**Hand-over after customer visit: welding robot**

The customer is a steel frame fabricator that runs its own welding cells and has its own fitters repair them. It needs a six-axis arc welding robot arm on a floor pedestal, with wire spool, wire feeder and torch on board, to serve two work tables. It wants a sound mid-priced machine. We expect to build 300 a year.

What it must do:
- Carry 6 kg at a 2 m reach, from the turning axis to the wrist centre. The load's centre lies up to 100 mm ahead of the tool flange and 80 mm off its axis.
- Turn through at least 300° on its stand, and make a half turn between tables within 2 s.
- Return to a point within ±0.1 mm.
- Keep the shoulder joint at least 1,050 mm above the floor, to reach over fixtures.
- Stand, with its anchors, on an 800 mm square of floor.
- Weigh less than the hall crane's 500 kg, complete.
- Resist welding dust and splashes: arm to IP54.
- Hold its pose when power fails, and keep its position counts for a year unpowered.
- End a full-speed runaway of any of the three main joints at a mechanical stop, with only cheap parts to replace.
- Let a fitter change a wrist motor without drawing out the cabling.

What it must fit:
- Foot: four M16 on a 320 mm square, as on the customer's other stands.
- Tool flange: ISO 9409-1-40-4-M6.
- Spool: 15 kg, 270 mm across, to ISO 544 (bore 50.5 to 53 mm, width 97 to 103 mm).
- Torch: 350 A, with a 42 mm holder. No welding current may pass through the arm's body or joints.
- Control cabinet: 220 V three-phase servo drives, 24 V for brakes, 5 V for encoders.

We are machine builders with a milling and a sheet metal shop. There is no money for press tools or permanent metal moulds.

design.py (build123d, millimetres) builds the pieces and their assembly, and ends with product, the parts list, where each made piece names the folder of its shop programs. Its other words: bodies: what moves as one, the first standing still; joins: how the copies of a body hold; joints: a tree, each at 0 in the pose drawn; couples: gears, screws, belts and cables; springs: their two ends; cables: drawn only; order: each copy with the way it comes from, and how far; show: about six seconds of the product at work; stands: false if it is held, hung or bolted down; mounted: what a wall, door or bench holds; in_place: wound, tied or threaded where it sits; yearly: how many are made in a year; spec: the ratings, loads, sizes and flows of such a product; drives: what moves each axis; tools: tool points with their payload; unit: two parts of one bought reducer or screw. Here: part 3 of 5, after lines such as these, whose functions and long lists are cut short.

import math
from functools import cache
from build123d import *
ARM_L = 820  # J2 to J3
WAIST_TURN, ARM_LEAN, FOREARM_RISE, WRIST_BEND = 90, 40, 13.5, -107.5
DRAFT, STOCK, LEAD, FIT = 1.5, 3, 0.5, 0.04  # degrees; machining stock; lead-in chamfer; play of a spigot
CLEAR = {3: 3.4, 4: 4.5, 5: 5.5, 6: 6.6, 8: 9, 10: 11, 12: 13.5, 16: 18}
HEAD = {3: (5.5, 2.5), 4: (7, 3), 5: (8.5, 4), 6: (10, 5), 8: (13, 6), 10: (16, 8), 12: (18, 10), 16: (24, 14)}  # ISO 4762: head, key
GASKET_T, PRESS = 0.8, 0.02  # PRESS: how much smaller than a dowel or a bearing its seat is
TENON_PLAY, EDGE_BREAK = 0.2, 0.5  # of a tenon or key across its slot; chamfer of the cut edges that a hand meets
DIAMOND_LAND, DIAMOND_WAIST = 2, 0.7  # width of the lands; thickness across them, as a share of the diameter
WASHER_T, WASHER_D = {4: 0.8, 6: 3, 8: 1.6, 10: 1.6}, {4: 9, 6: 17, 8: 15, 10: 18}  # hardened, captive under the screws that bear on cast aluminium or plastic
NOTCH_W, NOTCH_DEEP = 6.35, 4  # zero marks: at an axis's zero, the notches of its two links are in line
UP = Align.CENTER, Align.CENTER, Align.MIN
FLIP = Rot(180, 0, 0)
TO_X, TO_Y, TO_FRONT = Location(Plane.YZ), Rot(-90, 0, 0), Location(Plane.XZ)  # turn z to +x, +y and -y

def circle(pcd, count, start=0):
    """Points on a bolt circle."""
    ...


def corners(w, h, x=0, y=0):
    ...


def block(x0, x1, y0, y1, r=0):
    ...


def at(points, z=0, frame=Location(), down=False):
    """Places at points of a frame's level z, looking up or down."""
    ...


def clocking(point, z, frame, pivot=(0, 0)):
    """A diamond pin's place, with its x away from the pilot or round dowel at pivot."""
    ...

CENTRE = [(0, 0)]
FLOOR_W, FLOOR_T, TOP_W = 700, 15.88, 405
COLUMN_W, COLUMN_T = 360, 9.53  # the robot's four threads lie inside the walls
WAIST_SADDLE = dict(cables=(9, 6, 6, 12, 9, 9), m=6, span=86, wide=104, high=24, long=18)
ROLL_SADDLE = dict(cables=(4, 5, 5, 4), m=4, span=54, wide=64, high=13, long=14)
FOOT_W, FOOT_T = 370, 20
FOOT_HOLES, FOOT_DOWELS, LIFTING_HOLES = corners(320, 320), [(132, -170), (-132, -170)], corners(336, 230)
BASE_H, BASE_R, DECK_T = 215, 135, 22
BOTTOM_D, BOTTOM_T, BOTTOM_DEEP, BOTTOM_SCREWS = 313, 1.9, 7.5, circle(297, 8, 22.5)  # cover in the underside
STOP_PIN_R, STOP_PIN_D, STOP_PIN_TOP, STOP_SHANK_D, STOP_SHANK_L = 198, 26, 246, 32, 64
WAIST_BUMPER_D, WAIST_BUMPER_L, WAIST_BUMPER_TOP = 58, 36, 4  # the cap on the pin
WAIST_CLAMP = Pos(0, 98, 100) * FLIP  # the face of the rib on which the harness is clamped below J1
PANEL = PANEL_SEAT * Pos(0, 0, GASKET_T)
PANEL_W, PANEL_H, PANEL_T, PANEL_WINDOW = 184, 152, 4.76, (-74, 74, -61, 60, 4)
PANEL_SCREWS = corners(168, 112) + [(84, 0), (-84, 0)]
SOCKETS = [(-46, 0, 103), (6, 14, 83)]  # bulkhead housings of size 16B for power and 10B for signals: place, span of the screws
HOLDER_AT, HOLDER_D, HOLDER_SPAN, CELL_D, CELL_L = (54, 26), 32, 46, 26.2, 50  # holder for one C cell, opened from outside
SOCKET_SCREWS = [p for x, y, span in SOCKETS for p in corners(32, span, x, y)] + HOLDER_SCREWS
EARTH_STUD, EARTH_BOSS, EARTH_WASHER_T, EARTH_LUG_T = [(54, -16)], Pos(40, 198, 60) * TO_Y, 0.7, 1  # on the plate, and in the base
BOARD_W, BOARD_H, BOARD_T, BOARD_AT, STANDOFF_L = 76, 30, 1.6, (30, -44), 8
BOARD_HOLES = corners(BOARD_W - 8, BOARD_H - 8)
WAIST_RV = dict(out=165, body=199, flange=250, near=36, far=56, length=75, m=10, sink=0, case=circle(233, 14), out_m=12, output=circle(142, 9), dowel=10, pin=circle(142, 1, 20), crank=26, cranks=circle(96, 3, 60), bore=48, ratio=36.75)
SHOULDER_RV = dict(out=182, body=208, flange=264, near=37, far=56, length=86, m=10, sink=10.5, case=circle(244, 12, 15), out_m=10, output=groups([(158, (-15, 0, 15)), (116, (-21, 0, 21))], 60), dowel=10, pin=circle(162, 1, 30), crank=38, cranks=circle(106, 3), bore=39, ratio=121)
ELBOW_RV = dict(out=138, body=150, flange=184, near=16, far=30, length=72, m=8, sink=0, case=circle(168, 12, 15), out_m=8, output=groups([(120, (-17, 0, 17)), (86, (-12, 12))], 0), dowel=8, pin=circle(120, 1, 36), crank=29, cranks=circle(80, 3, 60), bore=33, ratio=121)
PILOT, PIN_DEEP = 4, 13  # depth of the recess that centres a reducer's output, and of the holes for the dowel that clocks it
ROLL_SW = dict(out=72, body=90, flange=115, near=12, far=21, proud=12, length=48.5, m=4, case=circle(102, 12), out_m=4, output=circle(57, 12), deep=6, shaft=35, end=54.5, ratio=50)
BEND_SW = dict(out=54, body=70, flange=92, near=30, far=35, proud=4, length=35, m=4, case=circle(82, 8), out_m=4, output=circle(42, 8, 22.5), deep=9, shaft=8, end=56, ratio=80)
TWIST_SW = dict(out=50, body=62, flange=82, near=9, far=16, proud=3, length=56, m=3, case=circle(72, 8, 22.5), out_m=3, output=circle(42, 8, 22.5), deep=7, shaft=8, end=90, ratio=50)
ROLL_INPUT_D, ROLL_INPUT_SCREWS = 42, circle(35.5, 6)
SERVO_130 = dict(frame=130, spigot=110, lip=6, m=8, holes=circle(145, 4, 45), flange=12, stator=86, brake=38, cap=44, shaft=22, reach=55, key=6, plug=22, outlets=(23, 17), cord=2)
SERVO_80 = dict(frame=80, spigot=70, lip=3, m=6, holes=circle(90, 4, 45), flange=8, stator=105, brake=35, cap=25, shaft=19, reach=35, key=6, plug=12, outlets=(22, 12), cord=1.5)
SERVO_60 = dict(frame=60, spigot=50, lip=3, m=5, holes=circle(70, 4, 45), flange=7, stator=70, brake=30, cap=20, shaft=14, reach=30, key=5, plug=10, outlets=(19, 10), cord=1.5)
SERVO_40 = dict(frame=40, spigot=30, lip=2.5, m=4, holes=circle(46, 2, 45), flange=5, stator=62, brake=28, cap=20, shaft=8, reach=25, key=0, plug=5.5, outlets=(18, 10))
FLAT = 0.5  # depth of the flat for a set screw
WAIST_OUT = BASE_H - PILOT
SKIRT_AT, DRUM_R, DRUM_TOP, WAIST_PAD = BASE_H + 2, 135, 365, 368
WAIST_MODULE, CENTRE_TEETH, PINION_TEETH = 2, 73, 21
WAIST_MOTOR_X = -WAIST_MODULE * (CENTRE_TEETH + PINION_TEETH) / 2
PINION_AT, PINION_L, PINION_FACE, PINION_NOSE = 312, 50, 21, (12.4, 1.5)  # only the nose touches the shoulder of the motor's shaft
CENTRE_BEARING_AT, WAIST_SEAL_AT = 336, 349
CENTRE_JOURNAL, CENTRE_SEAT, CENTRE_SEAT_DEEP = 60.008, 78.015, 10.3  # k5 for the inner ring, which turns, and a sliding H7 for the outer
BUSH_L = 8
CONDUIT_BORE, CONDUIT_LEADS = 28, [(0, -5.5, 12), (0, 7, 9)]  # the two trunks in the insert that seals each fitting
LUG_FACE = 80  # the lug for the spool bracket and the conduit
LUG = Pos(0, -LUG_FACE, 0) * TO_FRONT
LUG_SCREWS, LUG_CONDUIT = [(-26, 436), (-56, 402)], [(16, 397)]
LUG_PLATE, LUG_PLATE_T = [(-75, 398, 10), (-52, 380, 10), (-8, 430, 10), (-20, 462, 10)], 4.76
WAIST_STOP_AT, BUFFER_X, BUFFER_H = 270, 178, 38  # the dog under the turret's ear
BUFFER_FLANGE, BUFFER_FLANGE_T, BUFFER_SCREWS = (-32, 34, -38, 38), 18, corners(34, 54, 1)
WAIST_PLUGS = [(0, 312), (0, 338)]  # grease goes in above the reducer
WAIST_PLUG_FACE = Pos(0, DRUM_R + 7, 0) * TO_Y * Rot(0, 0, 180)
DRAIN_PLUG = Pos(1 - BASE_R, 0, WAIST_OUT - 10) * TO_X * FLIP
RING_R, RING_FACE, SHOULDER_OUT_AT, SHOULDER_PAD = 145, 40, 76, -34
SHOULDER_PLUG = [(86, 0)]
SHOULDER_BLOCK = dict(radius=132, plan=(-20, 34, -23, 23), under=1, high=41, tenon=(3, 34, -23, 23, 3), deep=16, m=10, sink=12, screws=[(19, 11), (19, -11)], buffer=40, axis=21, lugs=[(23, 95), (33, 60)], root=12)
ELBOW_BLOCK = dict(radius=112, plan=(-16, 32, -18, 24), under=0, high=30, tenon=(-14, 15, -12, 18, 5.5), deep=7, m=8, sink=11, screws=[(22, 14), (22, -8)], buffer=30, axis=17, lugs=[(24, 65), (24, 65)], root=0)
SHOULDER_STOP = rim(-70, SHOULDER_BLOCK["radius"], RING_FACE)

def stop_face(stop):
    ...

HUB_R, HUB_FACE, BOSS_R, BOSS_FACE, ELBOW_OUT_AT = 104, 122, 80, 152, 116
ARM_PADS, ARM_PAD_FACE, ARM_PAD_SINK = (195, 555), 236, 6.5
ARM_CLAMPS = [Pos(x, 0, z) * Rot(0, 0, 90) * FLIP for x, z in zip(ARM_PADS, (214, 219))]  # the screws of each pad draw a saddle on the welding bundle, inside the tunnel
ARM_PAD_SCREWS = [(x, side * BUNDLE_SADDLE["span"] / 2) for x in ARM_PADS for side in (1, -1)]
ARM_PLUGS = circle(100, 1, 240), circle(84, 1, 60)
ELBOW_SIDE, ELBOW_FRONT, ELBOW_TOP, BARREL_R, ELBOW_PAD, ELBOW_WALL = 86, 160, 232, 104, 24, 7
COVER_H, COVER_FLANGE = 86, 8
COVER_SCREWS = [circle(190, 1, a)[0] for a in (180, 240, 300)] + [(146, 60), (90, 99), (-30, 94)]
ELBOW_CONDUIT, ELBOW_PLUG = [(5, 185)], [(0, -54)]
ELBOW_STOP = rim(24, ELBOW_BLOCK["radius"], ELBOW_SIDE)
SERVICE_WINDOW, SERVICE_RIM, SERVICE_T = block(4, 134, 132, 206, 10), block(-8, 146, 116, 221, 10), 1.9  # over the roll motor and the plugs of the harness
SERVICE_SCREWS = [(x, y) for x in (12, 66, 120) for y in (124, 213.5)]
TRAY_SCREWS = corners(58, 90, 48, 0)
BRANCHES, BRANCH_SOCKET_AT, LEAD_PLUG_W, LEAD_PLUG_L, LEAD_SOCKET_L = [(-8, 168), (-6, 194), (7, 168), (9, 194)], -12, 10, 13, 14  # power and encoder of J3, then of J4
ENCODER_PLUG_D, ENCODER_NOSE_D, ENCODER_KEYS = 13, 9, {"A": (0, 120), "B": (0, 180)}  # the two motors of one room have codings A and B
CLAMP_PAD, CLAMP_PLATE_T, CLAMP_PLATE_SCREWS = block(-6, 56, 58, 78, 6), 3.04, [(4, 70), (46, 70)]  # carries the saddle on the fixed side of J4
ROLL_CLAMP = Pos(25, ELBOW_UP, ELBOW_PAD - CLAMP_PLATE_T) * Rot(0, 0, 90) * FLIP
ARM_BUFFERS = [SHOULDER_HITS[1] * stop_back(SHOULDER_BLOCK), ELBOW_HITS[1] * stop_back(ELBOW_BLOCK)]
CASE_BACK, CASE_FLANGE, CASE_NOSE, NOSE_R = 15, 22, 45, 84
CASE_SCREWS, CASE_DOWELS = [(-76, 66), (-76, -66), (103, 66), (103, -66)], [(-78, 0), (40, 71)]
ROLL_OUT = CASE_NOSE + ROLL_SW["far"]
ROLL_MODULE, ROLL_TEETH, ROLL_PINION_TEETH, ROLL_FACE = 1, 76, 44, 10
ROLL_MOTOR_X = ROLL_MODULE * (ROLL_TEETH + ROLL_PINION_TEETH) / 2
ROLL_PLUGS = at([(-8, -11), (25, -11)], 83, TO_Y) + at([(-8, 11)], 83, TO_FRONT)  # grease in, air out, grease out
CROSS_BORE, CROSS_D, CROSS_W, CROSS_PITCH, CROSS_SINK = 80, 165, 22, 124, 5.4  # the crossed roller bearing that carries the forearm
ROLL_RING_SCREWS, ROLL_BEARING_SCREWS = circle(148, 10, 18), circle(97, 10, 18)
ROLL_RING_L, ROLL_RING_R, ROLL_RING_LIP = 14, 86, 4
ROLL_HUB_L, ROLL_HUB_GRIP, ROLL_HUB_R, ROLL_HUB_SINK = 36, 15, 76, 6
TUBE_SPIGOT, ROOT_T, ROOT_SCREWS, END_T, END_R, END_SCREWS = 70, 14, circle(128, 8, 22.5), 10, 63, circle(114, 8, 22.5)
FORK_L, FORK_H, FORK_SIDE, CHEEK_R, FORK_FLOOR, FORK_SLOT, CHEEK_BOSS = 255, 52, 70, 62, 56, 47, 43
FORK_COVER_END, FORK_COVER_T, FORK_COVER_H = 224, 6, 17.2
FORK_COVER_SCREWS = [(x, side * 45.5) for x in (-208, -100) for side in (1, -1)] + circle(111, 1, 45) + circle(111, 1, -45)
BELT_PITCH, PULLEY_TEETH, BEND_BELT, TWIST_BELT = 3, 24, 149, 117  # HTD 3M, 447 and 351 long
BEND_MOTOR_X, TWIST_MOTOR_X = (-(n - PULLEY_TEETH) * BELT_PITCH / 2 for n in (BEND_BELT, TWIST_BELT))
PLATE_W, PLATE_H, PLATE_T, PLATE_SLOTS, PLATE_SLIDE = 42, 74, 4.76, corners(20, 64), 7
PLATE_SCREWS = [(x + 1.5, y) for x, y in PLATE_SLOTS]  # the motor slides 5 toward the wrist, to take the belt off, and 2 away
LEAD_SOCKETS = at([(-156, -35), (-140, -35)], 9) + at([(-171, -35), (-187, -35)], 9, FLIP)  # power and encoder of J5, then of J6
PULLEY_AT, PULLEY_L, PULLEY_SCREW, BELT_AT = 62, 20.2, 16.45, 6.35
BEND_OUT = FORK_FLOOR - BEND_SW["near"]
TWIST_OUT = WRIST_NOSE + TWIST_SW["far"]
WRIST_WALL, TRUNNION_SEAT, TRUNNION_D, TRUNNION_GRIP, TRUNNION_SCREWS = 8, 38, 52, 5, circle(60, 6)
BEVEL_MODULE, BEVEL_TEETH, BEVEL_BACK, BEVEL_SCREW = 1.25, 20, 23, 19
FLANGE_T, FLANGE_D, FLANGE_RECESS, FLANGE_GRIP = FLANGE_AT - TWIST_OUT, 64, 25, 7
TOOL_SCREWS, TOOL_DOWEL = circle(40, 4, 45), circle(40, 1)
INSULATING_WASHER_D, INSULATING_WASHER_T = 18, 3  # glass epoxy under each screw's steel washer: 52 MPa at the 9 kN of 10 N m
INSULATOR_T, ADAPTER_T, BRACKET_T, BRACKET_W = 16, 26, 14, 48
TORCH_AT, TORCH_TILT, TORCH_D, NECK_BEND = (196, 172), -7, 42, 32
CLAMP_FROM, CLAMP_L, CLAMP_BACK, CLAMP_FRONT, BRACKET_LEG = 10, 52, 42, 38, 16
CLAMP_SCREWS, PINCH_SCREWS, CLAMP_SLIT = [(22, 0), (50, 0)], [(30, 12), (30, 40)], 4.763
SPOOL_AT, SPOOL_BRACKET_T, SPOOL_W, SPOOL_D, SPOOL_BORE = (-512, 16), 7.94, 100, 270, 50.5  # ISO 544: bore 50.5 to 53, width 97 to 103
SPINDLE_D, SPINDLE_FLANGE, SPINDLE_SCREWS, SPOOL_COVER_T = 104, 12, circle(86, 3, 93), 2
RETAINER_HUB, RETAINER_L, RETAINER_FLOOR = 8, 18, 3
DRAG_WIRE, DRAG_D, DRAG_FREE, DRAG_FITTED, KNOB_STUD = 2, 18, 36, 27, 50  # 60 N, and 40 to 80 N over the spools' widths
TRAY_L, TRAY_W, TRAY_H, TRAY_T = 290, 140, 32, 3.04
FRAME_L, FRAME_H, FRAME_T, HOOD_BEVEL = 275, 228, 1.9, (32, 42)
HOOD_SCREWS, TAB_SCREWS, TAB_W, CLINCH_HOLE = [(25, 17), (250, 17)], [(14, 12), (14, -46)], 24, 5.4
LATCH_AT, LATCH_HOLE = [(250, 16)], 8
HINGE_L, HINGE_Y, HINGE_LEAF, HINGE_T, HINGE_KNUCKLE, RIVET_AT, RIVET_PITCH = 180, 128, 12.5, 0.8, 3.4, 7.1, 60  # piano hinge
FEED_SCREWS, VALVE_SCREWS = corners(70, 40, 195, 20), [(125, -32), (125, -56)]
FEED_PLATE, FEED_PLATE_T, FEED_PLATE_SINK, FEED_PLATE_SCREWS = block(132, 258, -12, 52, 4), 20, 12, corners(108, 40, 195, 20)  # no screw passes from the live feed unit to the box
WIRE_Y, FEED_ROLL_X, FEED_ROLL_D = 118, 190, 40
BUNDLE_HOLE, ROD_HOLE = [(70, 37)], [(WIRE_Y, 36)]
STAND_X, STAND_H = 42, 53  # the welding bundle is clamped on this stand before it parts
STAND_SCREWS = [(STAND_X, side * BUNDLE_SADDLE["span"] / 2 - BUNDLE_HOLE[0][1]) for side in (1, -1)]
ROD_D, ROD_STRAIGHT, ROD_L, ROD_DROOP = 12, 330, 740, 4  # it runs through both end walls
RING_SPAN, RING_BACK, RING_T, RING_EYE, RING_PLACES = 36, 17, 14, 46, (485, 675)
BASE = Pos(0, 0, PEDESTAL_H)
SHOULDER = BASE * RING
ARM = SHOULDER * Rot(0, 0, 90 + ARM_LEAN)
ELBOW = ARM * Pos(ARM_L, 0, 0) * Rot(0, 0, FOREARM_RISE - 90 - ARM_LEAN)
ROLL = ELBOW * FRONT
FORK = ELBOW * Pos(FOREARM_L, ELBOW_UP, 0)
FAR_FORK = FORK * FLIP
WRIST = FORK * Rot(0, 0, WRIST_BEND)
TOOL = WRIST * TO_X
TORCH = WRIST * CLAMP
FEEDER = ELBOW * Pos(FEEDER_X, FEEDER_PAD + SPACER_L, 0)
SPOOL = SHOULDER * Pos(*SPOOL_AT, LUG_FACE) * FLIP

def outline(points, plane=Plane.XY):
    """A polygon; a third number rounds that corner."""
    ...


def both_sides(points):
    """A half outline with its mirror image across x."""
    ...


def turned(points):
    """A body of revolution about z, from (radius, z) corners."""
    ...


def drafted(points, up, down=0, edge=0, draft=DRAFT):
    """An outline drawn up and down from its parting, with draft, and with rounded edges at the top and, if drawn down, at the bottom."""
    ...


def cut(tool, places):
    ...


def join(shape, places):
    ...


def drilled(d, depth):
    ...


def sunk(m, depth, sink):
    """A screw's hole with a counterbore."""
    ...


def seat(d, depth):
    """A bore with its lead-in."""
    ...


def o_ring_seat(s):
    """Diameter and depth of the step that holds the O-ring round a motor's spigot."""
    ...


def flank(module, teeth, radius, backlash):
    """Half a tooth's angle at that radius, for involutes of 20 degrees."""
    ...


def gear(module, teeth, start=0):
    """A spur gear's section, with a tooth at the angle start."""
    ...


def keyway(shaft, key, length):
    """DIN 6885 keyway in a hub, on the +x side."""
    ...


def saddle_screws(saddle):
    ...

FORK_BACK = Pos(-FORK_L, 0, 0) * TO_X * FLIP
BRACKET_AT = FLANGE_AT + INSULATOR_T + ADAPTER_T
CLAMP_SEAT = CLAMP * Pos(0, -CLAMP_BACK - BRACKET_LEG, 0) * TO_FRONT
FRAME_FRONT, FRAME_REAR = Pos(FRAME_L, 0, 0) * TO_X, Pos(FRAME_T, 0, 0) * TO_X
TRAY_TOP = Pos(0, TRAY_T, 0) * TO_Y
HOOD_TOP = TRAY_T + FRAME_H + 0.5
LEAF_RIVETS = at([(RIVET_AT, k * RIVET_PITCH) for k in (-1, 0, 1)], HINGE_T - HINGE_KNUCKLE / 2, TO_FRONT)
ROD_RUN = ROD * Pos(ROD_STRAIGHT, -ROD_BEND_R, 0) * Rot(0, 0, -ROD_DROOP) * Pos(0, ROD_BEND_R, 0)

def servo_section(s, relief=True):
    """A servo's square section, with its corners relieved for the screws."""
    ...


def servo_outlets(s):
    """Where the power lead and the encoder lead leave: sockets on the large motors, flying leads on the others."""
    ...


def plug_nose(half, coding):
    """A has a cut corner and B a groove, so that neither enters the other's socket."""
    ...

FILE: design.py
def make_lead_plug(coding):
    """Its nose points to +z."""
    with BuildPart() as plug:
        extrude(outline(block(-LEAD_PLUG_W / 2, LEAD_PLUG_W / 2, -LEAD_PLUG_W / 2, LEAD_PLUG_W / 2, 1)), -LEAD_PLUG_L)
        extrude(outline(plug_nose(3.9, coding)), 8)
    return plug.part


def make_lead_socket(coding):
    half = LEAD_PLUG_W / 2 + 1
    with BuildPart() as socket:
        extrude(outline(block(-half, half, -half, half, 1)), LEAD_SOCKET_L)
        extrude(outline(plug_nose(4, coding)), 8.5, mode=Mode.SUBTRACT)
    return socket.part


def encoder_nose(play, coding):
    """Round, with two keys, and too large for a power socket."""
    with BuildSketch() as nose:
        Circle(ENCODER_NOSE_D / 2 + play)
        for angle in ENCODER_KEYS[coding]:
            add(Rot(0, 0, angle) * outline(block(0, ENCODER_NOSE_D / 2 + 0.8 + play, -0.8 - play, 0.8 + play)))
    return nose.face()


def make_encoder_plug(coding):
    """Its metal shell carries the screen across."""
    r = ENCODER_PLUG_D / 2
    with BuildPart() as plug:
        add(turned([(0, 0), (r, 0), (r, 3 - LEAD_PLUG_L), (r - 2, -LEAD_PLUG_L), (0, -LEAD_PLUG_L)]))
        extrude(encoder_nose(0, coding), 8)
    return plug.part


def make_encoder_socket(coding):
    r = ENCODER_PLUG_D / 2
    with BuildPart() as socket:
        add(turned([(0, 0), (r, 0), (r, LEAD_SOCKET_L - 3), (r - 2, LEAD_SOCKET_L), (0, LEAD_SOCKET_L)]))
        extrude(encoder_nose(0.1, coding), 8.5, mode=Mode.SUBTRACT)
    return socket.part


def cooling_grooves(s, top, length):
    """They leave ribs along the large motors."""
    for turn in range(4 if s["frame"] > 100 else 0):
        for offset in (-20, 20):
            extrude(Rot(0, 0, 90 * turn) * outline(block(s["frame"] / 2 - 4, s["frame"], offset - 4, offset + 4), Plane.XY.offset(top)), -length, mode=Mode.SUBTRACT)


def make_servo_stator(s):
    back = s["flange"] + s["stator"]
    with BuildPart() as stator:
        extrude(servo_section(s, False), -s["flange"])
        extrude(servo_section(s), -back)
        add(turned([(0, 0), ((s["spigot"] - FIT) / 2, 0), ((s["spigot"] - FIT) / 2, s["lip"] - LEAD), (s["spigot"] / 2 - LEAD, s["lip"]), (0, s["lip"])]))
        cooling_grooves(s, -s["flange"] - 8, s["stator"] - 8)
        cut(drilled(s["frame"] * 0.5 + 1, s["stator"] - 6), at(CENTRE, -s["flange"] - 6))
        cut(drilled(s["shaft"] + 3.2, back), at(CENTRE, s["lip"]))
        cut(drilled(CLEAR[s["m"]], s["flange"]), at(s["holes"]))
    return stator.part


def make_servo_brake(s):
    top = -s["flange"] - s["stator"]
    with BuildPart() as brake:
        extrude(Pos(0, 0, top) * servo_section(s), -s["brake"])
        cooling_grooves(s, top, s["brake"] - 5)
        join(drilled(s["outlets"][0], s["plug"] + 1), servo_outlets(s)[:1])
        cut(drilled(s["frame"] * 0.66, s["brake"] * 0.3), at(CENTRE, top))
        cut(drilled(s["shaft"] + 3.2, s["brake"]), at(CENTRE, top))
    return brake.part

def make_servo_encoder(s):
    top, r = -s["flange"] - s["stator"] - s["brake"], s["frame"] * 0.45
    with BuildPart() as cap:
        add(turned([(0, top), (r, top), (r - 1, top - s["cap"], r / 6), (0, top - s["cap"])]))
        join(drilled(s["outlets"][1], s["frame"] * 0.2 + s["plug"] * 0.6), servo_outlets(s)[1:])
        cut(drilled(r * 1.2, s["cap"] * 0.4), at(CENTRE, top))
    return cap.part


def make_servo_rotor(s):
    """Shaft with its key or flat, magnets, brake disc and encoder disc."""
    r, back, end = s["shaft"] / 2 - 0.005, -s["flange"] - s["stator"], s["reach"]
    steps = [(r + 1.5, s["lip"], -s["flange"] - 7), (s["frame"] * 0.25, -s["flange"] - 7, back + 4), (r + 1.5, back + 4, back - 2), (s["frame"] * 0.31, back - 2, back - s["brake"] * 0.25),
             (r + 1.5, back - s["brake"] * 0.25, back - s["brake"] - 2), (s["frame"] * 0.2, back - s["brake"] - 2, back - s["brake"] - 4)]
    with BuildPart() as rotor:
        add(turned([(0, end), (r - LEAD, end), (r, end - LEAD), (r, s["lip"]), *[(radius, z) for radius, *levels in steps for z in levels], (0, steps[-1][2])]))
        if s["key"]:
            extrude(outline(block(0, r + s["key"] / 2 - 0.5, 0.01 - s["key"] / 2, s["key"] / 2 - 0.01), Plane.XY.offset(end - 4)), s["lip"] + 7 - end)
            if s is not SERVO_60:
                cut(drilled(6, 20), at(CENTRE, end))
        else:
            extrude(outline(block(s["shaft"] / 2 - FLAT, 6, -4, 4), Plane.XY.offset(end)), -14, mode=Mode.SUBTRACT)
    return rotor.part


def o_ring_of(unit):
    """Bore and cord of the ring in a cycloidal reducer's flange."""
    return (unit["body"] + 3, 2) if unit is ELBOW_RV else (unit["body"] + 4, 3)


def make_cycloid_case(unit):
    """The pin ring with the main bearings and the output seal."""
    body, back, (bore, cord) = (unit["body"] - FIT) / 2, -unit["length"], o_ring_of(unit)
    hole = 30.5 if unit is WAIST_RV else unit["bore"] / 2
    with BuildPart() as case:
        add(turned([(unit["out"] / 2 + 0.3, -7), (body - 1, -7), (body, -8), (body, -unit["near"]), (unit["flange"] / 2, -unit["near"]), (unit["flange"] / 2, -unit["far"]), (body, -unit["far"]), (body, back + 1), (body - 1, back), (hole, back), (hole, back + 3), (unit["out"] / 2 + 0.3, back + 3)]))
        add(turned(block(bore / 2 - 0.17 * cord, bore / 2 + 1.17 * cord, -unit["far"], 0.78 * cord - unit["far"])), mode=Mode.SUBTRACT)
        thickness = unit["far"] - unit["near"]
        cut(sunk(unit["m"], thickness, unit["sink"]) if unit["sink"] else drilled(CLEAR[unit["m"]], thickness), at(unit["case"], -unit["near"]))
    return case.part


def make_cycloid_carrier(unit):
    """The output, with the bores of its three cranks."""
    r, back, bore = (unit["out"] - FIT) / 2, 3.5 - unit["length"], unit["bore"] / 2
    with BuildPart() as carrier:
        add(turned([(bore, 0), (r - LEAD, 0), (r, -LEAD), (r, back), (bore, back)]))
        cut(drilled(unit["out_m"], 2.4 * unit["out_m"]), at(unit["output"]))
        cut(drilled(unit["dowel"], PIN_DEEP), at(unit["pin"]))
        cut(drilled(unit["crank"], 8), at(unit["cranks"]))
        if unit is WAIST_RV:
            cut(drilled(61, 40), at(CENTRE, back, down=True))
    return carrier.part


def make_centre_gear():
    """The waist reducer's hollow input."""
    level = lambda z: WAIST_OUT - z
    with BuildPart() as wheel:
        add(turned([(24, level(250)), (30, level(250)), (30, level(CENTRE_BEARING_AT - 8)), (32.5, level(CENTRE_BEARING_AT - 8)), (32.5, level(CENTRE_BEARING_AT)), (CENTRE_JOURNAL / 2, level(CENTRE_BEARING_AT)), (CENTRE_JOURNAL / 2, level(CENTRE_BEARING_AT + 9.5)), (29.5, level(CENTRE_BEARING_AT + 10)), (24, level(CENTRE_BEARING_AT + 10))]))
        extrude(Pos(0, 0, level(PINION_AT + 1.5)) * gear(WAIST_MODULE, CENTRE_TEETH, 180), 3 - PINION_FACE)
        cut(drilled(48, 200), at(CENTRE))
    return wheel.part


INPUT_SCREW_AT = -10  # from the output face


def make_input_gear(unit, s, pad):
    """It sits on the motor's keyed shaft; pad is the motor's face."""
    r, low, tip = unit["bore"] / 2 - 0.5, pad + s["lip"] + 1, pad + s["reach"]
    with BuildPart() as shaft:
        add(turned([(0, low), (r, low), (r, tip + 4), (10, tip + 10), (10, INPUT_SCREW_AT - 16), (13, INPUT_SCREW_AT - 16), (13, INPUT_SCREW_AT), (0, INPUT_SCREW_AT)]))
        cut(seat(s["shaft"], tip - low), at(CENTRE, low, down=True))
        cut(keyway(s["shaft"], s["key"], tip - low), at(CENTRE, low))
        cut(drilled(CLEAR[6], 80), at(CENTRE, INPUT_SCREW_AT))
    return shaft.part


def make_wave_housing(unit):
    """Circular spline; in the wrist's units, with the outer ring of their crossed roller bearing."""
    body, front = (unit["body"] - FIT) / 2, -unit["proud"]
    with BuildPart() as housing:
        add(turned([(0, front), (body - LEAD, front), (body, front - LEAD), (body, LEAD - unit["length"]), (body - LEAD, -unit["length"]), (0, -unit["length"])]))
        join(drilled(unit["flange"], unit["far"] - unit["near"]), at(CENTRE, -unit["near"]))
        cut(drilled(unit["out"] + 0.6, 29), at(CENTRE))
        cut(drilled(unit["shaft"] + 0.6, 60), at(CENTRE))
        cut(drilled(CLEAR[unit["m"]], unit["far"] - unit["near"]), at(unit["case"], -unit["near"]))
    return housing.part


def make_wave_output(unit):
    """The flexspline's cup; in the wrist's units, with the bearing's inner ring."""
    r = (unit["out"] - FIT) / 2
    with BuildPart() as output:
        add(turned([(0, 0), (r - LEAD, 0), (r, -LEAD), (r, -28.5), (r - 1, -28.5), (r - 1, -14), (0, -14)]))
        cut(drilled(unit["out_m"], unit["deep"]), at(unit["output"]))
        if unit is ROLL_SW:
            cut(drilled(unit["shaft"] + 0.6, 20), at(CENTRE))
    return output.part


def make_wave_generator(unit):
    r, cam, end = unit["shaft"] / 2, unit["out"] / 2 - 1.4, -unit["end"]
    with BuildPart() as generator:
        add(turned([(0, -20), (cam, -20), (cam, -28), (r, -28), (r, end + LEAD), (r - LEAD, end), (0, end)]))
        if unit is ROLL_SW:
            join(drilled(2 * r, 22), at(CENTRE, 1))
            join(drilled(ROLL_INPUT_D - FIT, unit["end"] - unit["length"] - 0.4), at(CENTRE, -unit["length"] - 0.4))
            cut(drilled(29, 60), at(CENTRE, 1))
            cut(drilled(3, 4.5), at(ROLL_INPUT_SCREWS, end, down=True))
        else:
            extrude(outline(block(r - FLAT, 6, -4, 4), Plane.XY.offset(end)), 14, mode=Mode.SUBTRACT)
    return generator.part


def make_bearing_ring(bore, outside, width, outer):
    split, edge = bore / 2 + 0.16 * (outside - bore) + 0.2 * outer, (outside if outer else bore) / 2
    track = [(split, 0.25 * width), (split + 0.12 * (outside - bore), 0.5 * width), (split, 0.75 * width)]
    return turned([(edge, 0, 0.45), (split, 0), *track, (split, width), (edge, width, 0.45)])


def make_cross_ring(outer):
    r, gap, mid, edge = CROSS_PITCH / 2, 0.25 if outer else -0.25, CROSS_W / 2, (CROSS_D if outer else CROSS_BORE) / 2
    with BuildPart() as ring:
        add(turned([(edge, 0, 1), (r + gap, 0), (r + gap, mid - 6), (r + gap + 6, mid), (r + gap, mid + 6), (r + gap, CROSS_W), (edge, CROSS_W, 1)]))
        cut(sunk(5, CROSS_W, CROSS_SINK) if outer else drilled(5, CROSS_W), at(ROLL_RING_SCREWS if outer else ROLL_BEARING_SCREWS, CROSS_W))
    return ring.part


def make_lip_seal(shaft, outside, width):
    r, h = shaft / 2, (outside - shaft) / 2
    ring = [(0.93, 0), (1, 0.1), (1, 0.9), (0.93, 1), (0.76, 1), (0.72, 0.95), (0.72, 0.28)]
    lip = [(0.3, 0.28), (0.25, 0.42), (0.36, 0.8), (0.3, 0.95), (0.23, 0.95), (0, 0.72), (0.205, 0.28), (0.22, 0)]
    return turned([(r + a * h, b * width) for a, b in ring] + [(r + a * width, b * width) for a, b in lip])


def make_o_ring(bore, cord):
    return Solid.make_torus((bore + cord) / 2, cord / 2)


def make_pulley():
    """HTD 3M for a 9 mm belt, with its hub upward."""
    r = 11.08
    with BuildPart() as pulley:
        add(turned([(4, 0), (13, 0), (13, 1.2), (r, 1.2), (r, 11.5), (13, 11.5), (13, 12.7), (8, 12.7), (8, PULLEY_L), (4, PULLEY_L)]))
        with BuildSketch(Plane.XY.offset(1.2)):
            with PolarLocations(r, PULLEY_TEETH):
                SlotOverall(2.56, 2)
        extrude(amount=10.3, mode=Mode.SUBTRACT)
        cut(drilled(4, 6), [Pos(9, 0, PULLEY_SCREW) * TO_X])
    return pulley.part


def make_belt(teeth):
    """Round two equal pulleys, at x = 0 and behind it."""
    r, span = PULLEY_TEETH * BELT_PITCH / (2 * math.pi), (teeth - PULLEY_TEETH) * BELT_PITCH / 2

    def along(s, out):
        half = span + math.pi * r
        back, s = divmod(s % (2 * half), half)
        turn = max(s - span, 0) / r
        x, y = -min(s, span) - (r + out) * math.sin(turn), (r + out) * math.cos(turn)
        return (-span - x, -y) if back else (x, y)

    tooth = [(-1, -0.38), (-0.55, -1.4), (0.55, -1.4), (1, -0.38)]
    with BuildPart() as belt:
        with BuildSketch():
            with Locations((-span / 2, 0)):
                SlotCenterToCenter(span, 2 * r + 1.6)
            Polygon(*[along(k * BELT_PITCH + s + BELT_PITCH / 2, out) for k in range(teeth) for s, out in tooth], align=None, mode=Mode.SUBTRACT)
        extrude(amount=4.5, both=True)
    return belt.part


def make_bevel_gear(start):
    """A stock mitre gear, with the cone's apex at the origin and a tooth at the angle start."""
    m, r, toe = BEVEL_MODULE, BEVEL_MODULE * BEVEL_TEETH / 2, 0.68
    cone, lean = r * math.sqrt(2), math.sqrt(0.5)
    heights = [m * f for f in (-1.5, -0.7, 0, 0.5, 1)]
    side = [((cone + h) * flank(m, BEVEL_TEETH * math.sqrt(2), cone + h, 0.14 * m), h) for h in heights]
    root = (r - 1.25 * m * lean, r + 1.25 * m * lean)
    with BuildPart() as tooth:
        loft([outline([(w * f, h * f) for w, h in side] + [(-w * f, h * f) for w, h in side[::-1]], Plane((r * f, 0, r * f), x_dir=(0, -1, 0), z_dir=(1, 0, 1))) for f in (0.999, toe + 0.001)], ruled=True)
    with BuildPart() as bevel:
        add(turned([(4, root[1] * toe + 1), (root[0] * toe - 1, root[1] * toe + 1), (root[0] * toe, root[1] * toe), root, (10, root[1] + root[0] - 10), (10, BEVEL_BACK), (4, BEVEL_BACK)]))
        join(tooth.part, [Rot(0, 0, start + 360 * k / BEVEL_TEETH) for k in range(BEVEL_TEETH)])
        cut(drilled(4, 8), [Pos(11, 0, BEVEL_SCREW) * TO_X])
    return bevel.part


def hexagon(flats, height):
    """A hexagon prism below z = 0."""
    return Solid.extrude(outline(circle(flats / math.cos(math.pi / 6), 6)), (0, 0, -height))


@cache
def make_screw(m, length):
    head, key = HEAD[m]
    with BuildPart() as screw:
        add(turned([(0, -length), (m / 2 - 0.4, -length), (m / 2, 0.4 - length), (m / 2, 0), (head / 2, 0), (head / 2, 0.9 * m), (head / 2 - 0.1 * m, m), (0, m)]))
        cut(hexagon(key, 0.55 * m), at(CENTRE, m))
    return screw.part


def make_washer_screw(m, length):
    """Its origin is under its captive washer."""
    with BuildPart() as screw:
        join(make_screw(m, length), at(CENTRE, WASHER_T[m]))
        Cylinder(WASHER_D[m] / 2, WASHER_T[m], align=UP)
    return screw.part


def make_set_screw(m, length):
    with BuildPart() as screw:
        add(turned([(0, -length), (0.38 * m, -length), (m / 2, 0.12 * m - length), (m / 2, 0), (0, 0)]))
        add(hexagon(m / 2, 0.45 * m), mode=Mode.SUBTRACT)
    return screw.part


def make_plug(d, length, collar, key):
    with BuildPart() as plug:
        add(turned([(0, -length), (d / 2, -length), (d / 2, 0), (collar / 2, 0), (collar / 2, 3.5, 0.8), (0, 3.5)]))
        cut(hexagon(key, 6), at(CENTRE, 3.5))
    return plug.part


def make_nut(m, flats, height):
    with BuildPart() as nut:
        join(hexagon(flats, height), at(CENTRE, height))
        cut(drilled(m, height), at(CENTRE, height))
    return nut.part


def make_washer(bore, outside, thickness):
    return turned(block(bore / 2, outside / 2, 0, thickness))


def make_dowel(d, length):
    return turned([(0, 0), (0.4 * d, 0), (d / 2, 0.1 * d), (d / 2, length - 0.1 * d), (0.4 * d, length), (0, length)])


def make_diamond_pin(d, length):
    """Half its length is the shank that is pressed in; the head's lands look along y."""
    r, land, waist = (d - FIT) / 2, DIAMOND_LAND / 2, DIAMOND_WAIST * d / 2
    corner = math.sqrt(r ** 2 - land ** 2)
    relief = both_sides([(waist, 0), (land, corner), (land, d), (d, d)])
    with BuildPart() as pin:
        add(turned([(0, 0), (0.4 * d, 0), (d / 2, 0.1 * d), (d / 2, length / 2), (r, length / 2), (r, length - 0.1 * d), (0.4 * d, length), (0, length)]))
        for turn in (0, 180):
            extrude(Rot(0, 0, turn) * outline(relief, Plane.XY.offset(length / 2)), length / 2, mode=Mode.SUBTRACT)
    return pin.part


def make_standoff():
    with BuildPart() as standoff:
        join(hexagon(5.5, STANDOFF_L), at(CENTRE, STANDOFF_L))
        add(drilled(3, 3))
        cut(drilled(3, 6), at(CENTRE, STANDOFF_L))
    return standoff.part


def make_rubber_buffer(stop):
    size = stop["buffer"]
    return turned([(0, -10), (4, -10), (4, 0), (size / 2, 0), (size / 2, size, 2), (0, size)])


def make_waist_bumper():
    """Its origin is on the pin's top; its bore is 0.4 tight."""
    r, bore, low = WAIST_BUMPER_D / 2, STOP_PIN_D / 2 - 0.2, WAIST_BUMPER_TOP - WAIST_BUMPER_L
    return turned([(0, 0), (bore, 0), (bore, low + 1), (bore + 1, low), (r, low, 2), (r, WAIST_BUMPER_TOP, 3), (0, WAIST_BUMPER_TOP)])


def make_earth_lug():
    """The wire leaves along x."""
    with BuildPart() as lug:
        Cylinder(6, EARTH_LUG_T, align=UP)
        extrude(outline(block(0, 13, -2.4, 2.4)), EARTH_LUG_T)
        join(drilled(5.6, 7), [Pos(19, 0, 2.8) * TO_X])
        cut(drilled(6.4, EARTH_LUG_T), at(CENTRE, EARTH_LUG_T))
    return lug.part


def make_cell_holder():
    with BuildPart() as holder:
        add(turned([(0, 4 - CELL_L), (HOLDER_D / 2, 4 - CELL_L), (HOLDER_D / 2, 0), (18, 0), (18, 16), (0, 16)]))
        extrude(outline(block(-19, 19, -28, 28, 8)), 5)
        cut(drilled(CELL_D + 0.6, CELL_L), at(CENTRE, 8))
        cut(drilled(30, 8), at(CENTRE, 16))
        cut(drilled(CLEAR[4], 5), at(circle(HOLDER_SPAN, 2, 90), 5))
    return holder.part


def make_cell_cap():
    with BuildPart() as cap:
        add(turned([(0, -8), (15, -8), (15, 0), (18, 0), (18, 10, 2), (0, 10)]))
        cut(drilled(4, 10), at(circle(38, 12), 10))
    return cap.part


def make_star_knob():
    with BuildPart() as knob:
        with BuildSketch(Plane.XY.offset(17)) as star:
            Circle(25)
            with PolarLocations(28, 7):
                Circle(7.5, mode=Mode.SUBTRACT)
            fillet(star.vertices(), 3)
        extrude(amount=15)
        add(turned([(0, -KNOB_STUD), (4.2, -KNOB_STUD), (5, 0.8 - KNOB_STUD), (5, 0), (9, 0), (9, 17), (0, 17)]))
    return knob.part


def make_hinge_leaf(fixed):
    """z along the pin, which the fixed leaf carries; the leaf's back looks toward +y."""
    r, knuckle = HINGE_KNUCKLE / 2, HINGE_L / 9
    with BuildPart() as leaf:
        extrude(outline(block(0, HINGE_LEAF, r - HINGE_T, r)), HINGE_L / 2, both=True)
        Cylinder(r, HINGE_L)
        with Locations(*[(0, 0, k * knuckle) for k in range(-4, 5) if k % 2 == fixed]):
            Box(2 * r + 0.8, 2 * r + 1, knuckle + 0.2, mode=Mode.SUBTRACT)
        Cylinder(0.9 if fixed else 0.95, HINGE_L, mode=Mode.ADD if fixed else Mode.SUBTRACT)
        cut(drilled(3.4, HINGE_T), LEAF_RIVETS)
    return leaf.part


def make_rivet():
    grip = HINGE_T + FRAME_T
    return turned([(0, 1.8), (2.2, 1.5, 1.5), (2.6, 0), (1.5, 0), (1.5, -grip), (2.6, -grip), (2.2, -grip - 1.5, 1.5), (0, -grip - 1.8)])


def make_latch_stud():
    return turned([(0, -TRAY_T), (LATCH_HOLE / 2 + 0.04, -TRAY_T), (LATCH_HOLE / 2 + 0.04, 0), (7, 0), (7, FRAME_T), (2.5, FRAME_T), (2.5, 4), (3.5, 4), (3.5, 5.5), (0, 5.5)])


def make_latch_button():
    """Its tongue lies over the door."""
    with BuildPart() as button:
        extrude(outline(block(-7, 7, -7, 21, 6), Plane.XY.offset(FRAME_T)), 4.5)
        extrude(outline(block(-1.5, 1.5, -6, 18, 1), Plane.XY.offset(FRAME_T + 4.5)), 7)
        add(turned([(0, FRAME_T), (2.55, FRAME_T), (2.55, 3.95), (3.6, 3.95), (3.6, 5.6), (0, 5.6)]), mode=Mode.SUBTRACT)
    return button.part


def make_grommet(hole, bore):
    r = hole / 2
    return turned([(bore / 2, -FRAME_T - 2), (r + 1.2, -FRAME_T - 2), (r + 1.2, -FRAME_T), (r, -FRAME_T), (r, 0), (r + 3.5, 0), (r + 3, 3), (bore / 2, 3)])


def make_cable_bush(d, leads):
    with BuildPart() as bush:
        Cylinder(d / 2, BUSH_L, align=UP)
        for x, y, size in leads:
            cut(drilled(size, BUSH_L), at([(x, y)], BUSH_L))
    return bush.part


def make_clinch_nut():
    """Its knurled shank points to -z."""
    return turned([(2, -1.4), (CLINCH_HOLE / 2 + 0.04, -1.4), (CLINCH_HOLE / 2 + 0.04, 0), (3.95, 0), (3.95, 2), (2, 2)])


def make_conduit_fitting():
    with BuildPart() as fitting:
        add(turned([(0, -12), (16, -12), (16, 0), (23, 0), (23, 10), (21.5, 12), (21.5, 34, 2), (0, 34)]))
        join(hexagon(42, 9), at(CENTRE, 9))
        cut(drilled(37, 20), at(CENTRE, 34))
        cut(drilled(CONDUIT_BORE, 50), at(CENTRE, 34))
    return fitting.part


def make_wire_ferrule():
    with BuildPart() as ferrule:
        add(turned([(2, -8), (6, -8), (6, 0), (7.5, 0), (7.5, 14), (5.2, 14), (5.2, 2), (2, 2)]))
        join(make_nut(14, 17, 6), at(CENTRE))
    return ferrule.part


def make_socket_housing(span):
    half = span / 2
    with BuildPart() as housing:
        extrude(outline(block(-21.5, 21.5, -half - 5, half + 5, 4)), 5)
        extrude(outline(block(-20, 20, 5 - half, half - 5, 4)), 28)
        extrude(outline(block(-16, 16, 11 - half, half - 11, 2)), -8)  # the insert with its contacts
        extrude(outline(block(-25, 25, -9, 9, 2), Plane.XY.offset(14)), 14)  # pivots of the locking lever
        for side in (1, -1):  # its cheeks, and its grip across the hood
            extrude(outline([(-7, 20), (7, 20), (half + 13, 44, 3), (half + 13, 58, 3), (half - 4, 58, 3)], Plane.YZ.offset(side * 22)), side * 3)
        join(drilled(5, 47), [Pos(23.5, half + 9, 51) * TO_X])
        cut(drilled(CLEAR[4], 5), at(corners(32, span), 5))
    return housing.part


def make_socket_hood(span):
    with BuildPart() as hood:
        join(drafted(block(-21, 21, 5 - span / 2, span / 2 - 5, 5), 48, edge=4), at(CENTRE, 28))
        join(turned([(0, 0), (14, 0), (14, 10), (12, 20), (0, 20)]), at(CENTRE, 76))
        join(hexagon(30, 9), at(CENTRE, 87))  # the gland's nut
    return hood.part


def make_spool():
    r, bore = SPOOL_D / 2, SPOOL_BORE / 2
    return turned([(bore, 0), (r, 0), (r, 5), (80, 5), (80, SPOOL_W - 5), (r, SPOOL_W - 5), (r, SPOOL_W), (bore, SPOOL_W)])


def make_wire_coil():
    return turned(block(80, SPOOL_D / 2 - 5, 5, SPOOL_W - 5))


def make_spool_cover():
    t, r, h = SPOOL_COVER_T, 150, SPOOL_W + 18
    with BuildPart() as cover:
        add(turned([(0, 0), (r, 0, 10), (r, h), (r - t, h), (r - t, t, 8), (0, t)]))
        cut(drilled(CLEAR[8], t), at([(x, -y) for x, y in SPINDLE_SCREWS], t))
        extrude(Rot(0, 0, 232) * outline(block(100, 160, -50, 50), Plane.XY.offset(20)), h, mode=Mode.SUBTRACT)  # the wire leaves here
    return cover.part


FEED_THREADS = at(FEED_SCREWS, FRAME_T + FEED_PLATE_T, TRAY_TOP, True)


def make_wire_feeder():
    """Foot, roll plate, worm gearbox, motor, pressure roll and wire guides."""
    floor, axle = TRAY_T + FRAME_T + FEED_PLATE_T, (FEED_ROLL_X, WIRE_Y - FEED_ROLL_D / 2)
    with BuildPart() as feeder:
        extrude(outline(block(150, 240, floor, floor + 12), Plane.XY.offset(-50)), 60)
        extrude(outline(block(135, 262, floor + 6, 175, 8), Plane.XY.offset(-22)), 12)
        join(drilled(84, 38), at([axle], -22))
        join(drilled(50, 95), [Pos(FEED_ROLL_X + 40, 182, -41) * TO_Y])
        join(drilled(FEED_ROLL_D - 4, 16), at([(FEED_ROLL_X, WIRE_Y + FEED_ROLL_D / 2 - 1)], 6))
        for x0, x1, half in ((135, 160, 9), (222, 262, 20)):
            extrude(outline(block(x0, x1, WIRE_Y - half, WIRE_Y + half), Plane.XY.offset(-11)), 11 + half)
        cut(drilled(18, 24), [Pos(262, WIRE_Y, 0) * TO_X])
        cut(drilled(12.4, 30), at([axle], -10))
        cut(drilled(6, 10), FEED_THREADS)
    return feeder.part


def make_feed_roll():
    r = FEED_ROLL_D / 2
    return turned([(0, -38), (6, -38), (6, -6), (r, -6), (r, -0.6), (r - 0.6, 0), (r, 0.6), (r, 6), (0, 6)])


def make_gas_valve():
    with BuildPart() as valve:
        Box(24, 36, 24, align=UP)
        Cylinder(11, 58, align=UP)
        cut(drilled(4, 8), at([(0, 12), (0, -12)], down=True))
    return valve.part


def make_torch_plug():
    return turned([(0, -24), (9, -24), (9, 0), (15, 0), (15, 42), (13, 44), (13, 70), (0, 70)])


def make_torch_body():
    """z along the torch: cable nut, holder with its key and shoulder, and neck nut."""
    r, shoulder = TORCH_D / 2, CLAMP_FROM + CLAMP_L
    with BuildPart() as body:
        add(turned([(0, -20), (13, -20), (15, -8), (15, CLAMP_FROM - 2), (r, CLAMP_FROM - 2), (r, shoulder), (r + 4, shoulder), (r + 4, 66), (17, 66), (17, 84), (10, 84), (10, 164), (14, 164), (14, 184), (0, 184)]))
        extrude(outline(block(-r - 2, 1 - r, (TENON_PLAY - NOTCH_W) / 2, (NOTCH_W - TENON_PLAY) / 2), Plane.XY.offset(shoulder)), LEAD - NOTCH_DEEP)
    return body.part


def make_crash_mount():
    return turned([(10, 84), (27, 84), (31, 90), (31, 106), (29.5, 107), (29.5, 109), (31, 110), (31, 128), (10, 128)])


def make_torch_boot():
    return turned([(10, 128), (32, 128), (33, 140, 3), (27, 146), (29, 153, 2), (20, 164), (10, 164)])


NECK_R, NOZZLE_L = 90, 84
NOZZLE = Pos(215, -NECK_R, 0) * Rot(0, 0, -NECK_BEND) * Pos(27, NECK_R, 0) * TO_X


def make_torch_neck():
    with BuildPart() as neck:
        with BuildLine() as path:
            root = Line((184, 0), (215, 0))
            bend = JernArc(root @ 1, root % 1, NECK_R, -NECK_BEND)
            PolarLine(bend @ 1, 27, -NECK_BEND)
        with BuildSketch(Plane.YZ.offset(184)):
            Circle(11)
        sweep(path=path.line)
    return neck.part


def make_gas_nozzle():
    """With the contact tip inside."""
    return turned([(0, 0), (12, 0), (12, 16), (10.5, 17), (10.5, 66), (9, NOZZLE_L), (7.5, NOZZLE_L), (8.5, 40), (3.5, 40), (3, NOZZLE_L - 1), (0, NOZZLE_L - 1)])


# Places of the units

WAIST_UNIT = BASE * Pos(0, 0, WAIST_OUT) * FLIP
WAIST_MOTOR = BASE * Pos(WAIST_MOTOR_X, 0, WAIST_PAD) * FLIP
WAIST_PINION = BASE * Pos(WAIST_MOTOR_X, 0, PINION_AT)
WAIST_BUFFER = BASE * Pos(BUFFER_X, 0, WAIST_STOP_AT) * FLIP
BOTTOM = BASE * Pos(0, 0, BOTTOM_DEEP) * FLIP
BOARD = BASE * PANEL * Pos(*BOARD_AT, -STANDOFF_L) * FLIP
POWER_SOCKET, SIGNAL_SOCKET, HOLDER = at([socket[:2] for socket in SOCKETS] + [HOLDER_AT], PANEL_T, BASE * PANEL)
EARTH_POINTS = [BASE * PANEL * Pos(*EARTH_STUD[0], 0) * Rot(0, 180, 0), BASE * EARTH_BOSS]
EARTH_LUGS = [point * Pos(0, 0, EARTH_WASHER_T) for point in EARTH_POINTS]
SHOULDER_UNIT, SHOULDER_OUTPUT, SHOULDER_MOTOR = SHOULDER * Pos(0, 0, SHOULDER_OUT_AT), ARM * Pos(0, 0, SHOULDER_OUT_AT), SHOULDER * Pos(0, 0, SHOULDER_PAD)
ELBOW_UNIT, ELBOW_OUTPUT, ELBOW_MOTOR = ELBOW * Pos(0, 0, ELBOW_OUT_AT) * Rot(0, 0, 90), ARM * Pos(ARM_L, 0, ELBOW_OUT_AT), ELBOW * Pos(0, 0, ELBOW_PAD) * Rot(0, 0, 90)
ELBOW_COVER = ELBOW * Pos(0, 0, -ELBOW_SIDE - GASKET_T)
SERVICE_COVER = ELBOW_COVER * Pos(0, 0, -SERVICE_T)
STOPS = [SHOULDER * SHOULDER_STOP, ELBOW * ELBOW_STOP]
BUFFERS = [[stop * stop_face(s), ARM * lug] for stop, s, lug in zip(STOPS, (SHOULDER_BLOCK, ELBOW_BLOCK), ARM_BUFFERS)]
OUTPUT_DOWELS = [clocking(unit["pin"][0], PIN_DEEP - 1, output) * FLIP for unit, output in ((WAIST_RV, WAIST_UNIT), (SHOULDER_RV, SHOULDER_OUTPUT), (ELBOW_RV, ELBOW_OUTPUT))]
POWER_PLUGS, ENCODER_PLUGS = ([WAIST_MOTOR * outlet, SHOULDER_MOTOR * outlet] for outlet in servo_outlets(SERVO_130))
BRANCH_PLUGS = at(BRANCHES, BRANCH_SOCKET_AT, ELBOW)
LEAD_PLUGS = [FORK * socket for socket in LEAD_SOCKETS]
POWER_A, ENCODER_A, POWER_B, ENCODER_B = zip(LEAD_PLUGS, BRANCH_PLUGS)  # in the fork, then in the elbow
CONDUIT_FITTINGS = [BASE * LUG * Pos(*LUG_CONDUIT[0]) * Rot(0, 0, -90)] + at(ELBOW_CONDUIT, ELBOW_SIDE, ELBOW)
ROLL_UNIT, ROLL_MOTOR = ROLL * Pos(0, 0, ROLL_OUT), ROLL * Pos(ROLL_MOTOR_X, 0, -CASE_BACK)
ROLL_GEAR, ROLL_PINION = ROLL_UNIT * Pos(0, 0, -ROLL_SW["end"] - ROLL_FACE), ROLL_MOTOR * Pos(0, 0, 4.5)
ROLL_BEARING, FOREARM_TUBE = ROLL * Pos(0, 0, CASE_NOSE + ROLL_RING_L), ROLL_UNIT * Pos(0, 0, ROLL_HUB_L)
BEND_UNIT, BEND_OUTPUT = FORK * Pos(0, 0, BEND_OUT) * FLIP, WRIST * Pos(0, 0, BEND_OUT) * FLIP
WRIST_MOTORS = [FORK * Pos(BEND_MOTOR_X, 0, FORK_FLOOR), FAR_FORK * Pos(TWIST_MOTOR_X, 0, FORK_FLOOR)]
FAR_WRIST = WRIST * FLIP
PULLEYS = [WRIST_MOTORS[0] * Pos(0, 0, PULLEY_AT - FORK_FLOOR), WRIST_MOTORS[1] * Pos(0, 0, PULLEY_AT - FORK_FLOOR), FORK * Pos(0, 0, PULLEY_AT), FAR_FORK * Pos(0, 0, PULLEY_AT)]
FORK_COVERS = [side * Pos(0, 0, FORK_SIDE + GASKET_T) for side in (FORK, FAR_FORK)]
TWIST_UNIT = TOOL * Pos(0, 0, TWIST_OUT)
CROSS_PHASE = (-WRIST_BEND + 180 / BEVEL_TEETH) % (360 / BEVEL_TEETH)  # a gap of the cross bevel meets a tooth of the other
CLAMP_PLACE = TORCH * TO_X * Pos(0, 0, CLAMP_FROM)
SPINDLE, SPOOL_PLACE = SPOOL * Pos(0, 0, SPOOL_COVER_T) * Rot(0, 0, -2 * 93), SPOOL * Pos(0, 0, SPOOL_COVER_T + SPINDLE_FLANGE)
RETAINER = SPINDLE * Pos(0, 0, SPINDLE_FLANGE + SPOOL_W - RETAINER_HUB)
DRAG = RETAINER * Pos(0, 0, RETAINER_FLOOR)
SPOOL_BRACKET = SHOULDER * Pos(0, 0, LUG_FACE)
FEED_ROLL = FEEDER * Pos(FEED_ROLL_X, WIRE_Y - FEED_ROLL_D / 2, 0)
GAS_VALVE = FEEDER * TRAY_TOP * Pos(VALVE_SCREWS[0][0], (VALVE_SCREWS[0][1] + VALVE_SCREWS[1][1]) / 2, FRAME_T)
TORCH_PLUG = FEEDER * Pos(262, WIRE_Y, 0) * TO_X
REAR_FACE = FEEDER * FRAME_REAR * Pos(0, 0, -FRAME_T)
RINGS = [FEEDER * ROD_RUN * Pos(x - ROD_STRAIGHT, 0, 0) * TO_X * Rot(0, 0, -90) for x in RING_PLACES]

FEED_INSULATOR, LATCH = FEEDER * TRAY_TOP * Pos(0, 0, FRAME_T), FEEDER * Pos(*LATCH_AT[0], TRAY_W / 2)
STAND = FEED_INSULATOR * Pos(STAND_X, -BUNDLE_HOLE[0][1], 0) * Rot(0, 0, 90)
BUNDLE_CLAMPS = [ARM * clamp for clamp in ARM_CLAMPS] + [STAND * Pos(0, 0, STAND_H)]
CLINCH_NUTS = at(HOOD_SCREWS, TRAY_T - TRAY_W / 2, FEEDER) + at(TAB_SCREWS, HOOD_TOP - FRAME_T, FEEDER * TO_Y, True)
QUARTERS = [Pos(0, 0, FLOOR_T) * Rot(0, 0, 90 * k) for k in range(4)]
INSIDE = COLUMN_W / 2 - COLUMN_T
GREASE_PLUGS = at(WAIST_PLUGS, 0, BASE * WAIST_PLUG_FACE) + at(SHOULDER_PLUG, SHOULDER_PAD, SHOULDER, True) + at(ARM_PLUGS[0], HUB_FACE - 4, ARM) + at(ARM_PLUGS[1], BOSS_FACE - 4, ARM * Pos(ARM_L, 0, 0)) + at(ELBOW_PLUG, ELBOW_PAD, ELBOW, True)
GREASE_PLUGS += [BASE * DRAIN_PLUG] + [ROLL * plug for plug in ROLL_PLUGS]
HUB_SCREWS = [place * Pos(4 - FLAT + 4, 0, z) * TO_X for place, z in (*((p, PULLEY_SCREW) for p in PULLEYS), (FAR_FORK, BEVEL_SCREW), (TOOL, BEVEL_SCREW))]
HUB_SCREWS.append(ROLL_PINION * Pos(SERVO_60["shaft"] / 2 + 2 + 4, 0, 5.5) * TO_X)


def flange_screws(unit, place):
    return at(unit["case"], -unit["near"] - unit.get("sink", 0), place)


def motor_screws(s, *places):
    return [p for place in places for p in at(s["holes"], -s["flange"], place, True)]


# Socket cap screws, class 12.9, zinc flake coated (ISO 10683) or black, never electroplated: thread, length, places. These and the set screws are set with thread locker, which is left off
SCREWS = {
    "Foot screw": (16, 45, at(FOOT_HOLES, FOOT_T + 3, BASE)),
    "Earth screw": (6, 14, at(EARTH_STUD, PANEL_T, BASE * PANEL)),
    "Base earth screw": (6, 12, at(CENTRE, EARTH_LUG_T, EARTH_LUGS[1])),
    "Bottom screw": (4, 8, at(BOTTOM_SCREWS, GASKET_T + BOTTOM_T, BOTTOM)),
    "Panel screw": (5, 14, at(PANEL_SCREWS, PANEL_T, BASE * PANEL)),
    "Socket screw": (4, 10, at(SOCKET_SCREWS, PANEL_T + 5, BASE * PANEL)),
    "Board screw": (3, 6, at(BOARD_HOLES, BOARD_T, BOARD)),
    "Waist output screw": (12, 40, at(WAIST_RV["output"], BASE_H - DECK_T, BASE, True)),
    "Waist case screw": (10, 35, flange_screws(WAIST_RV, WAIST_UNIT)),
    "Waist motor screw": (8, 22, motor_screws(SERVO_130, WAIST_MOTOR)),
    "Pinion screw": (6, 20, at(CENTRE, -4, WAIST_PINION, True)),
    "Buffer screw": (10, 20, at(BUFFER_SCREWS, BUFFER_FLANGE_T - 10.5, WAIST_BUFFER)),
    "Shoulder case screw": (10, 25, flange_screws(SHOULDER_RV, SHOULDER_UNIT)),
    "Shoulder motor screw": (8, 22, motor_screws(SERVO_130, SHOULDER_MOTOR)),
    "Input screw": (6, 60, at(CENTRE, INPUT_SCREW_AT, SHOULDER_UNIT) + at(CENTRE, INPUT_SCREW_AT, ELBOW_UNIT)),
    "Shoulder output screw": (10, 50, at(SHOULDER_RV["output"], HUB_FACE - 13, ARM)),
    "Shoulder stop screw": (10, 60, at(SHOULDER_BLOCK["screws"], SHOULDER_BLOCK["high"] - SHOULDER_BLOCK["sink"], STOPS[0])),
    "Stop screw": (8, 30, at(ELBOW_BLOCK["screws"], ELBOW_BLOCK["high"] - ELBOW_BLOCK["sink"], STOPS[1])),
    "Waist saddle screw": (6, 40, at(saddle_screws(WAIST_SADDLE), WAIST_SADDLE["high"], BASE * WAIST_CLAMP)),
    "Pad screw": (6, 35, at(ARM_PAD_SCREWS, ARM_PAD_FACE - ARM_PAD_SINK, ARM)),
    "Clamp plate screw": (5, 10, at(CLAMP_PLATE_SCREWS, ELBOW_PAD - CLAMP_PLATE_T, ELBOW, True)),
    "Roll saddle screw": (4, 20, at(saddle_screws(ROLL_SADDLE), ROLL_SADDLE["high"], ELBOW * ROLL_CLAMP)),
    "Stand screw": (6, 80, at(STAND_SCREWS, -TRAY_T, FEEDER * TRAY_TOP, True)),
    "Elbow output screw": (8, 40, at(ELBOW_RV["output"], BOSS_FACE - 11, ARM * Pos(ARM_L, 0, 0))),
    "Elbow case screw": (8, 30, flange_screws(ELBOW_RV, ELBOW_UNIT)),
    "Elbow motor screw": (6, 18, motor_screws(SERVO_80, ELBOW_MOTOR)),
    "Elbow cover screw": (5, 16, at(COVER_SCREWS, -COVER_FLANGE, ELBOW_COVER, True)),
    "Service screw": (4, 8, at(SERVICE_SCREWS, 0, SERVICE_COVER, True)),
    "Roll case screw": (10, 40, at(CASE_SCREWS, CASE_FLANGE, ROLL)),
    "Roll motor screw": (5, 14, motor_screws(SERVO_60, ROLL_MOTOR)),
    "Roll gear screw": (3, 10, at(ROLL_INPUT_SCREWS, 3.5, ROLL_GEAR, True)),
    "Roll unit screw": (4, 16, flange_screws(ROLL_SW, ROLL_UNIT)),
    "Roll ring screw": (5, 45, at(ROLL_RING_SCREWS, CROSS_W - CROSS_SINK, ROLL_BEARING)),
    "Roll bearing screw": (5, 30, at(ROLL_BEARING_SCREWS, ROLL_HUB_L - ROLL_HUB_SINK, ROLL_UNIT)),
    "Roll hub screw": (4, 20, at(ROLL_SW["output"], ROLL_HUB_GRIP, ROLL_UNIT)),
    "Root screw": (6, 25, at(ROOT_SCREWS, ROOT_T, FOREARM_TUBE)),
    "Fork screw": (5, 20, at(END_SCREWS, END_T, FORK * FORK_BACK)),
    "Cheek screw": (4, 12, [p for side in (FORK, FAR_FORK) for p in at(BEND_SW["case"], FORK_FLOOR + BEND_SW["far"] - BEND_SW["near"], side)]),
    "Wrist motor screw": (4, 10, motor_screws(SERVO_40, *WRIST_MOTORS)),
    "Plate screw": (4, 12, [p for motor in WRIST_MOTORS for p in at(PLATE_SCREWS, PLATE_T, motor)]),
    "Fork cover screw": (4, 10, [p for cover in FORK_COVERS for p in at(FORK_COVER_SCREWS, FORK_COVER_T - 2.5, cover)]),
    "Bend output screw": (4, 16, at(BEND_SW["output"], WRIST_WALL, BEND_OUTPUT)),
    "Trunnion screw": (3, 12, at(TRUNNION_SCREWS, TRUNNION_SEAT + TRUNNION_GRIP, FAR_WRIST)),
    "Twist unit screw": (3, 16, flange_screws(TWIST_SW, TWIST_UNIT)),
    "Flange screw": (3, 12, at(TWIST_SW["output"], FLANGE_GRIP, TWIST_UNIT)),
    "Tool screw": (6, 70, at(TOOL_SCREWS, BRACKET_AT + BRACKET_T + INSULATING_WASHER_T, TOOL)),
    "Clamp screw": (6, 25, at(CLAMP_SCREWS, 0, WRIST * CLAMP_SEAT)),
    "Pinch screw": (5, 25, at(PINCH_SCREWS, 13, CLAMP_PLACE * TO_FRONT)),
    "Lug screw": (10, 25, at(LUG_SCREWS, SPOOL_BRACKET_T + LUG_PLATE_T, BASE * LUG)),
    "Spindle screw": (8, 20, at(SPINDLE_SCREWS, SPOOL_BRACKET_T, SPOOL_BRACKET * Pos(*SPOOL_AT, 0))),
    "Tray screw": (8, 40, at(TRAY_SCREWS, FRAME_T, FEEDER * TRAY_TOP)),
    "Feeder screw": (6, 16, at(FEED_SCREWS, FEED_PLATE_SINK, FEED_INSULATOR, True)),
    "Insulator screw": (6, 20, at(FEED_PLATE_SCREWS, -TRAY_T, FEEDER * TRAY_TOP, True)),
    "Valve screw": (4, 10, at(VALVE_SCREWS, -TRAY_T, FEEDER * TRAY_TOP, True)),
    "Hood screw": (4, 8, at(HOOD_SCREWS, -TRAY_W / 2 - FRAME_T, FEEDER, True) + at(TAB_SCREWS, HOOD_TOP + FRAME_T, FEEDER * TO_Y)),
}
WITH_WASHERS = "Shoulder output screw", "Elbow output screw", "Tool screw", "Waist saddle screw", "Roll saddle screw"  # their heads would bear on cast aluminium or plastic


def screws(name):
    m, length, places = SCREWS[name]
    return many(places, (make_washer_screw if name in WITH_WASHERS else make_screw)(m, length))


def many(places, piece):
    return [place * piece for place in places]


def motor_o_ring(s):
    return make_o_ring(s["spigot"], s["cord"])


def in_step(s, *places):
    return [place * Pos(0, 0, o_ring_seat(s)[1] / 2) for place in places]


def o_ring_place(unit, place):
    return place * Pos(0, 0, 0.39 * o_ring_of(unit)[1] - unit["far"])


# Words for the product's description

WORLD = Location()
WHITE, DARK, BLACK, RUBBER, RED = "#e9e8dc paint", "#35373b paint", "#17191d paint", "black rubber", "#d8321e plastic"
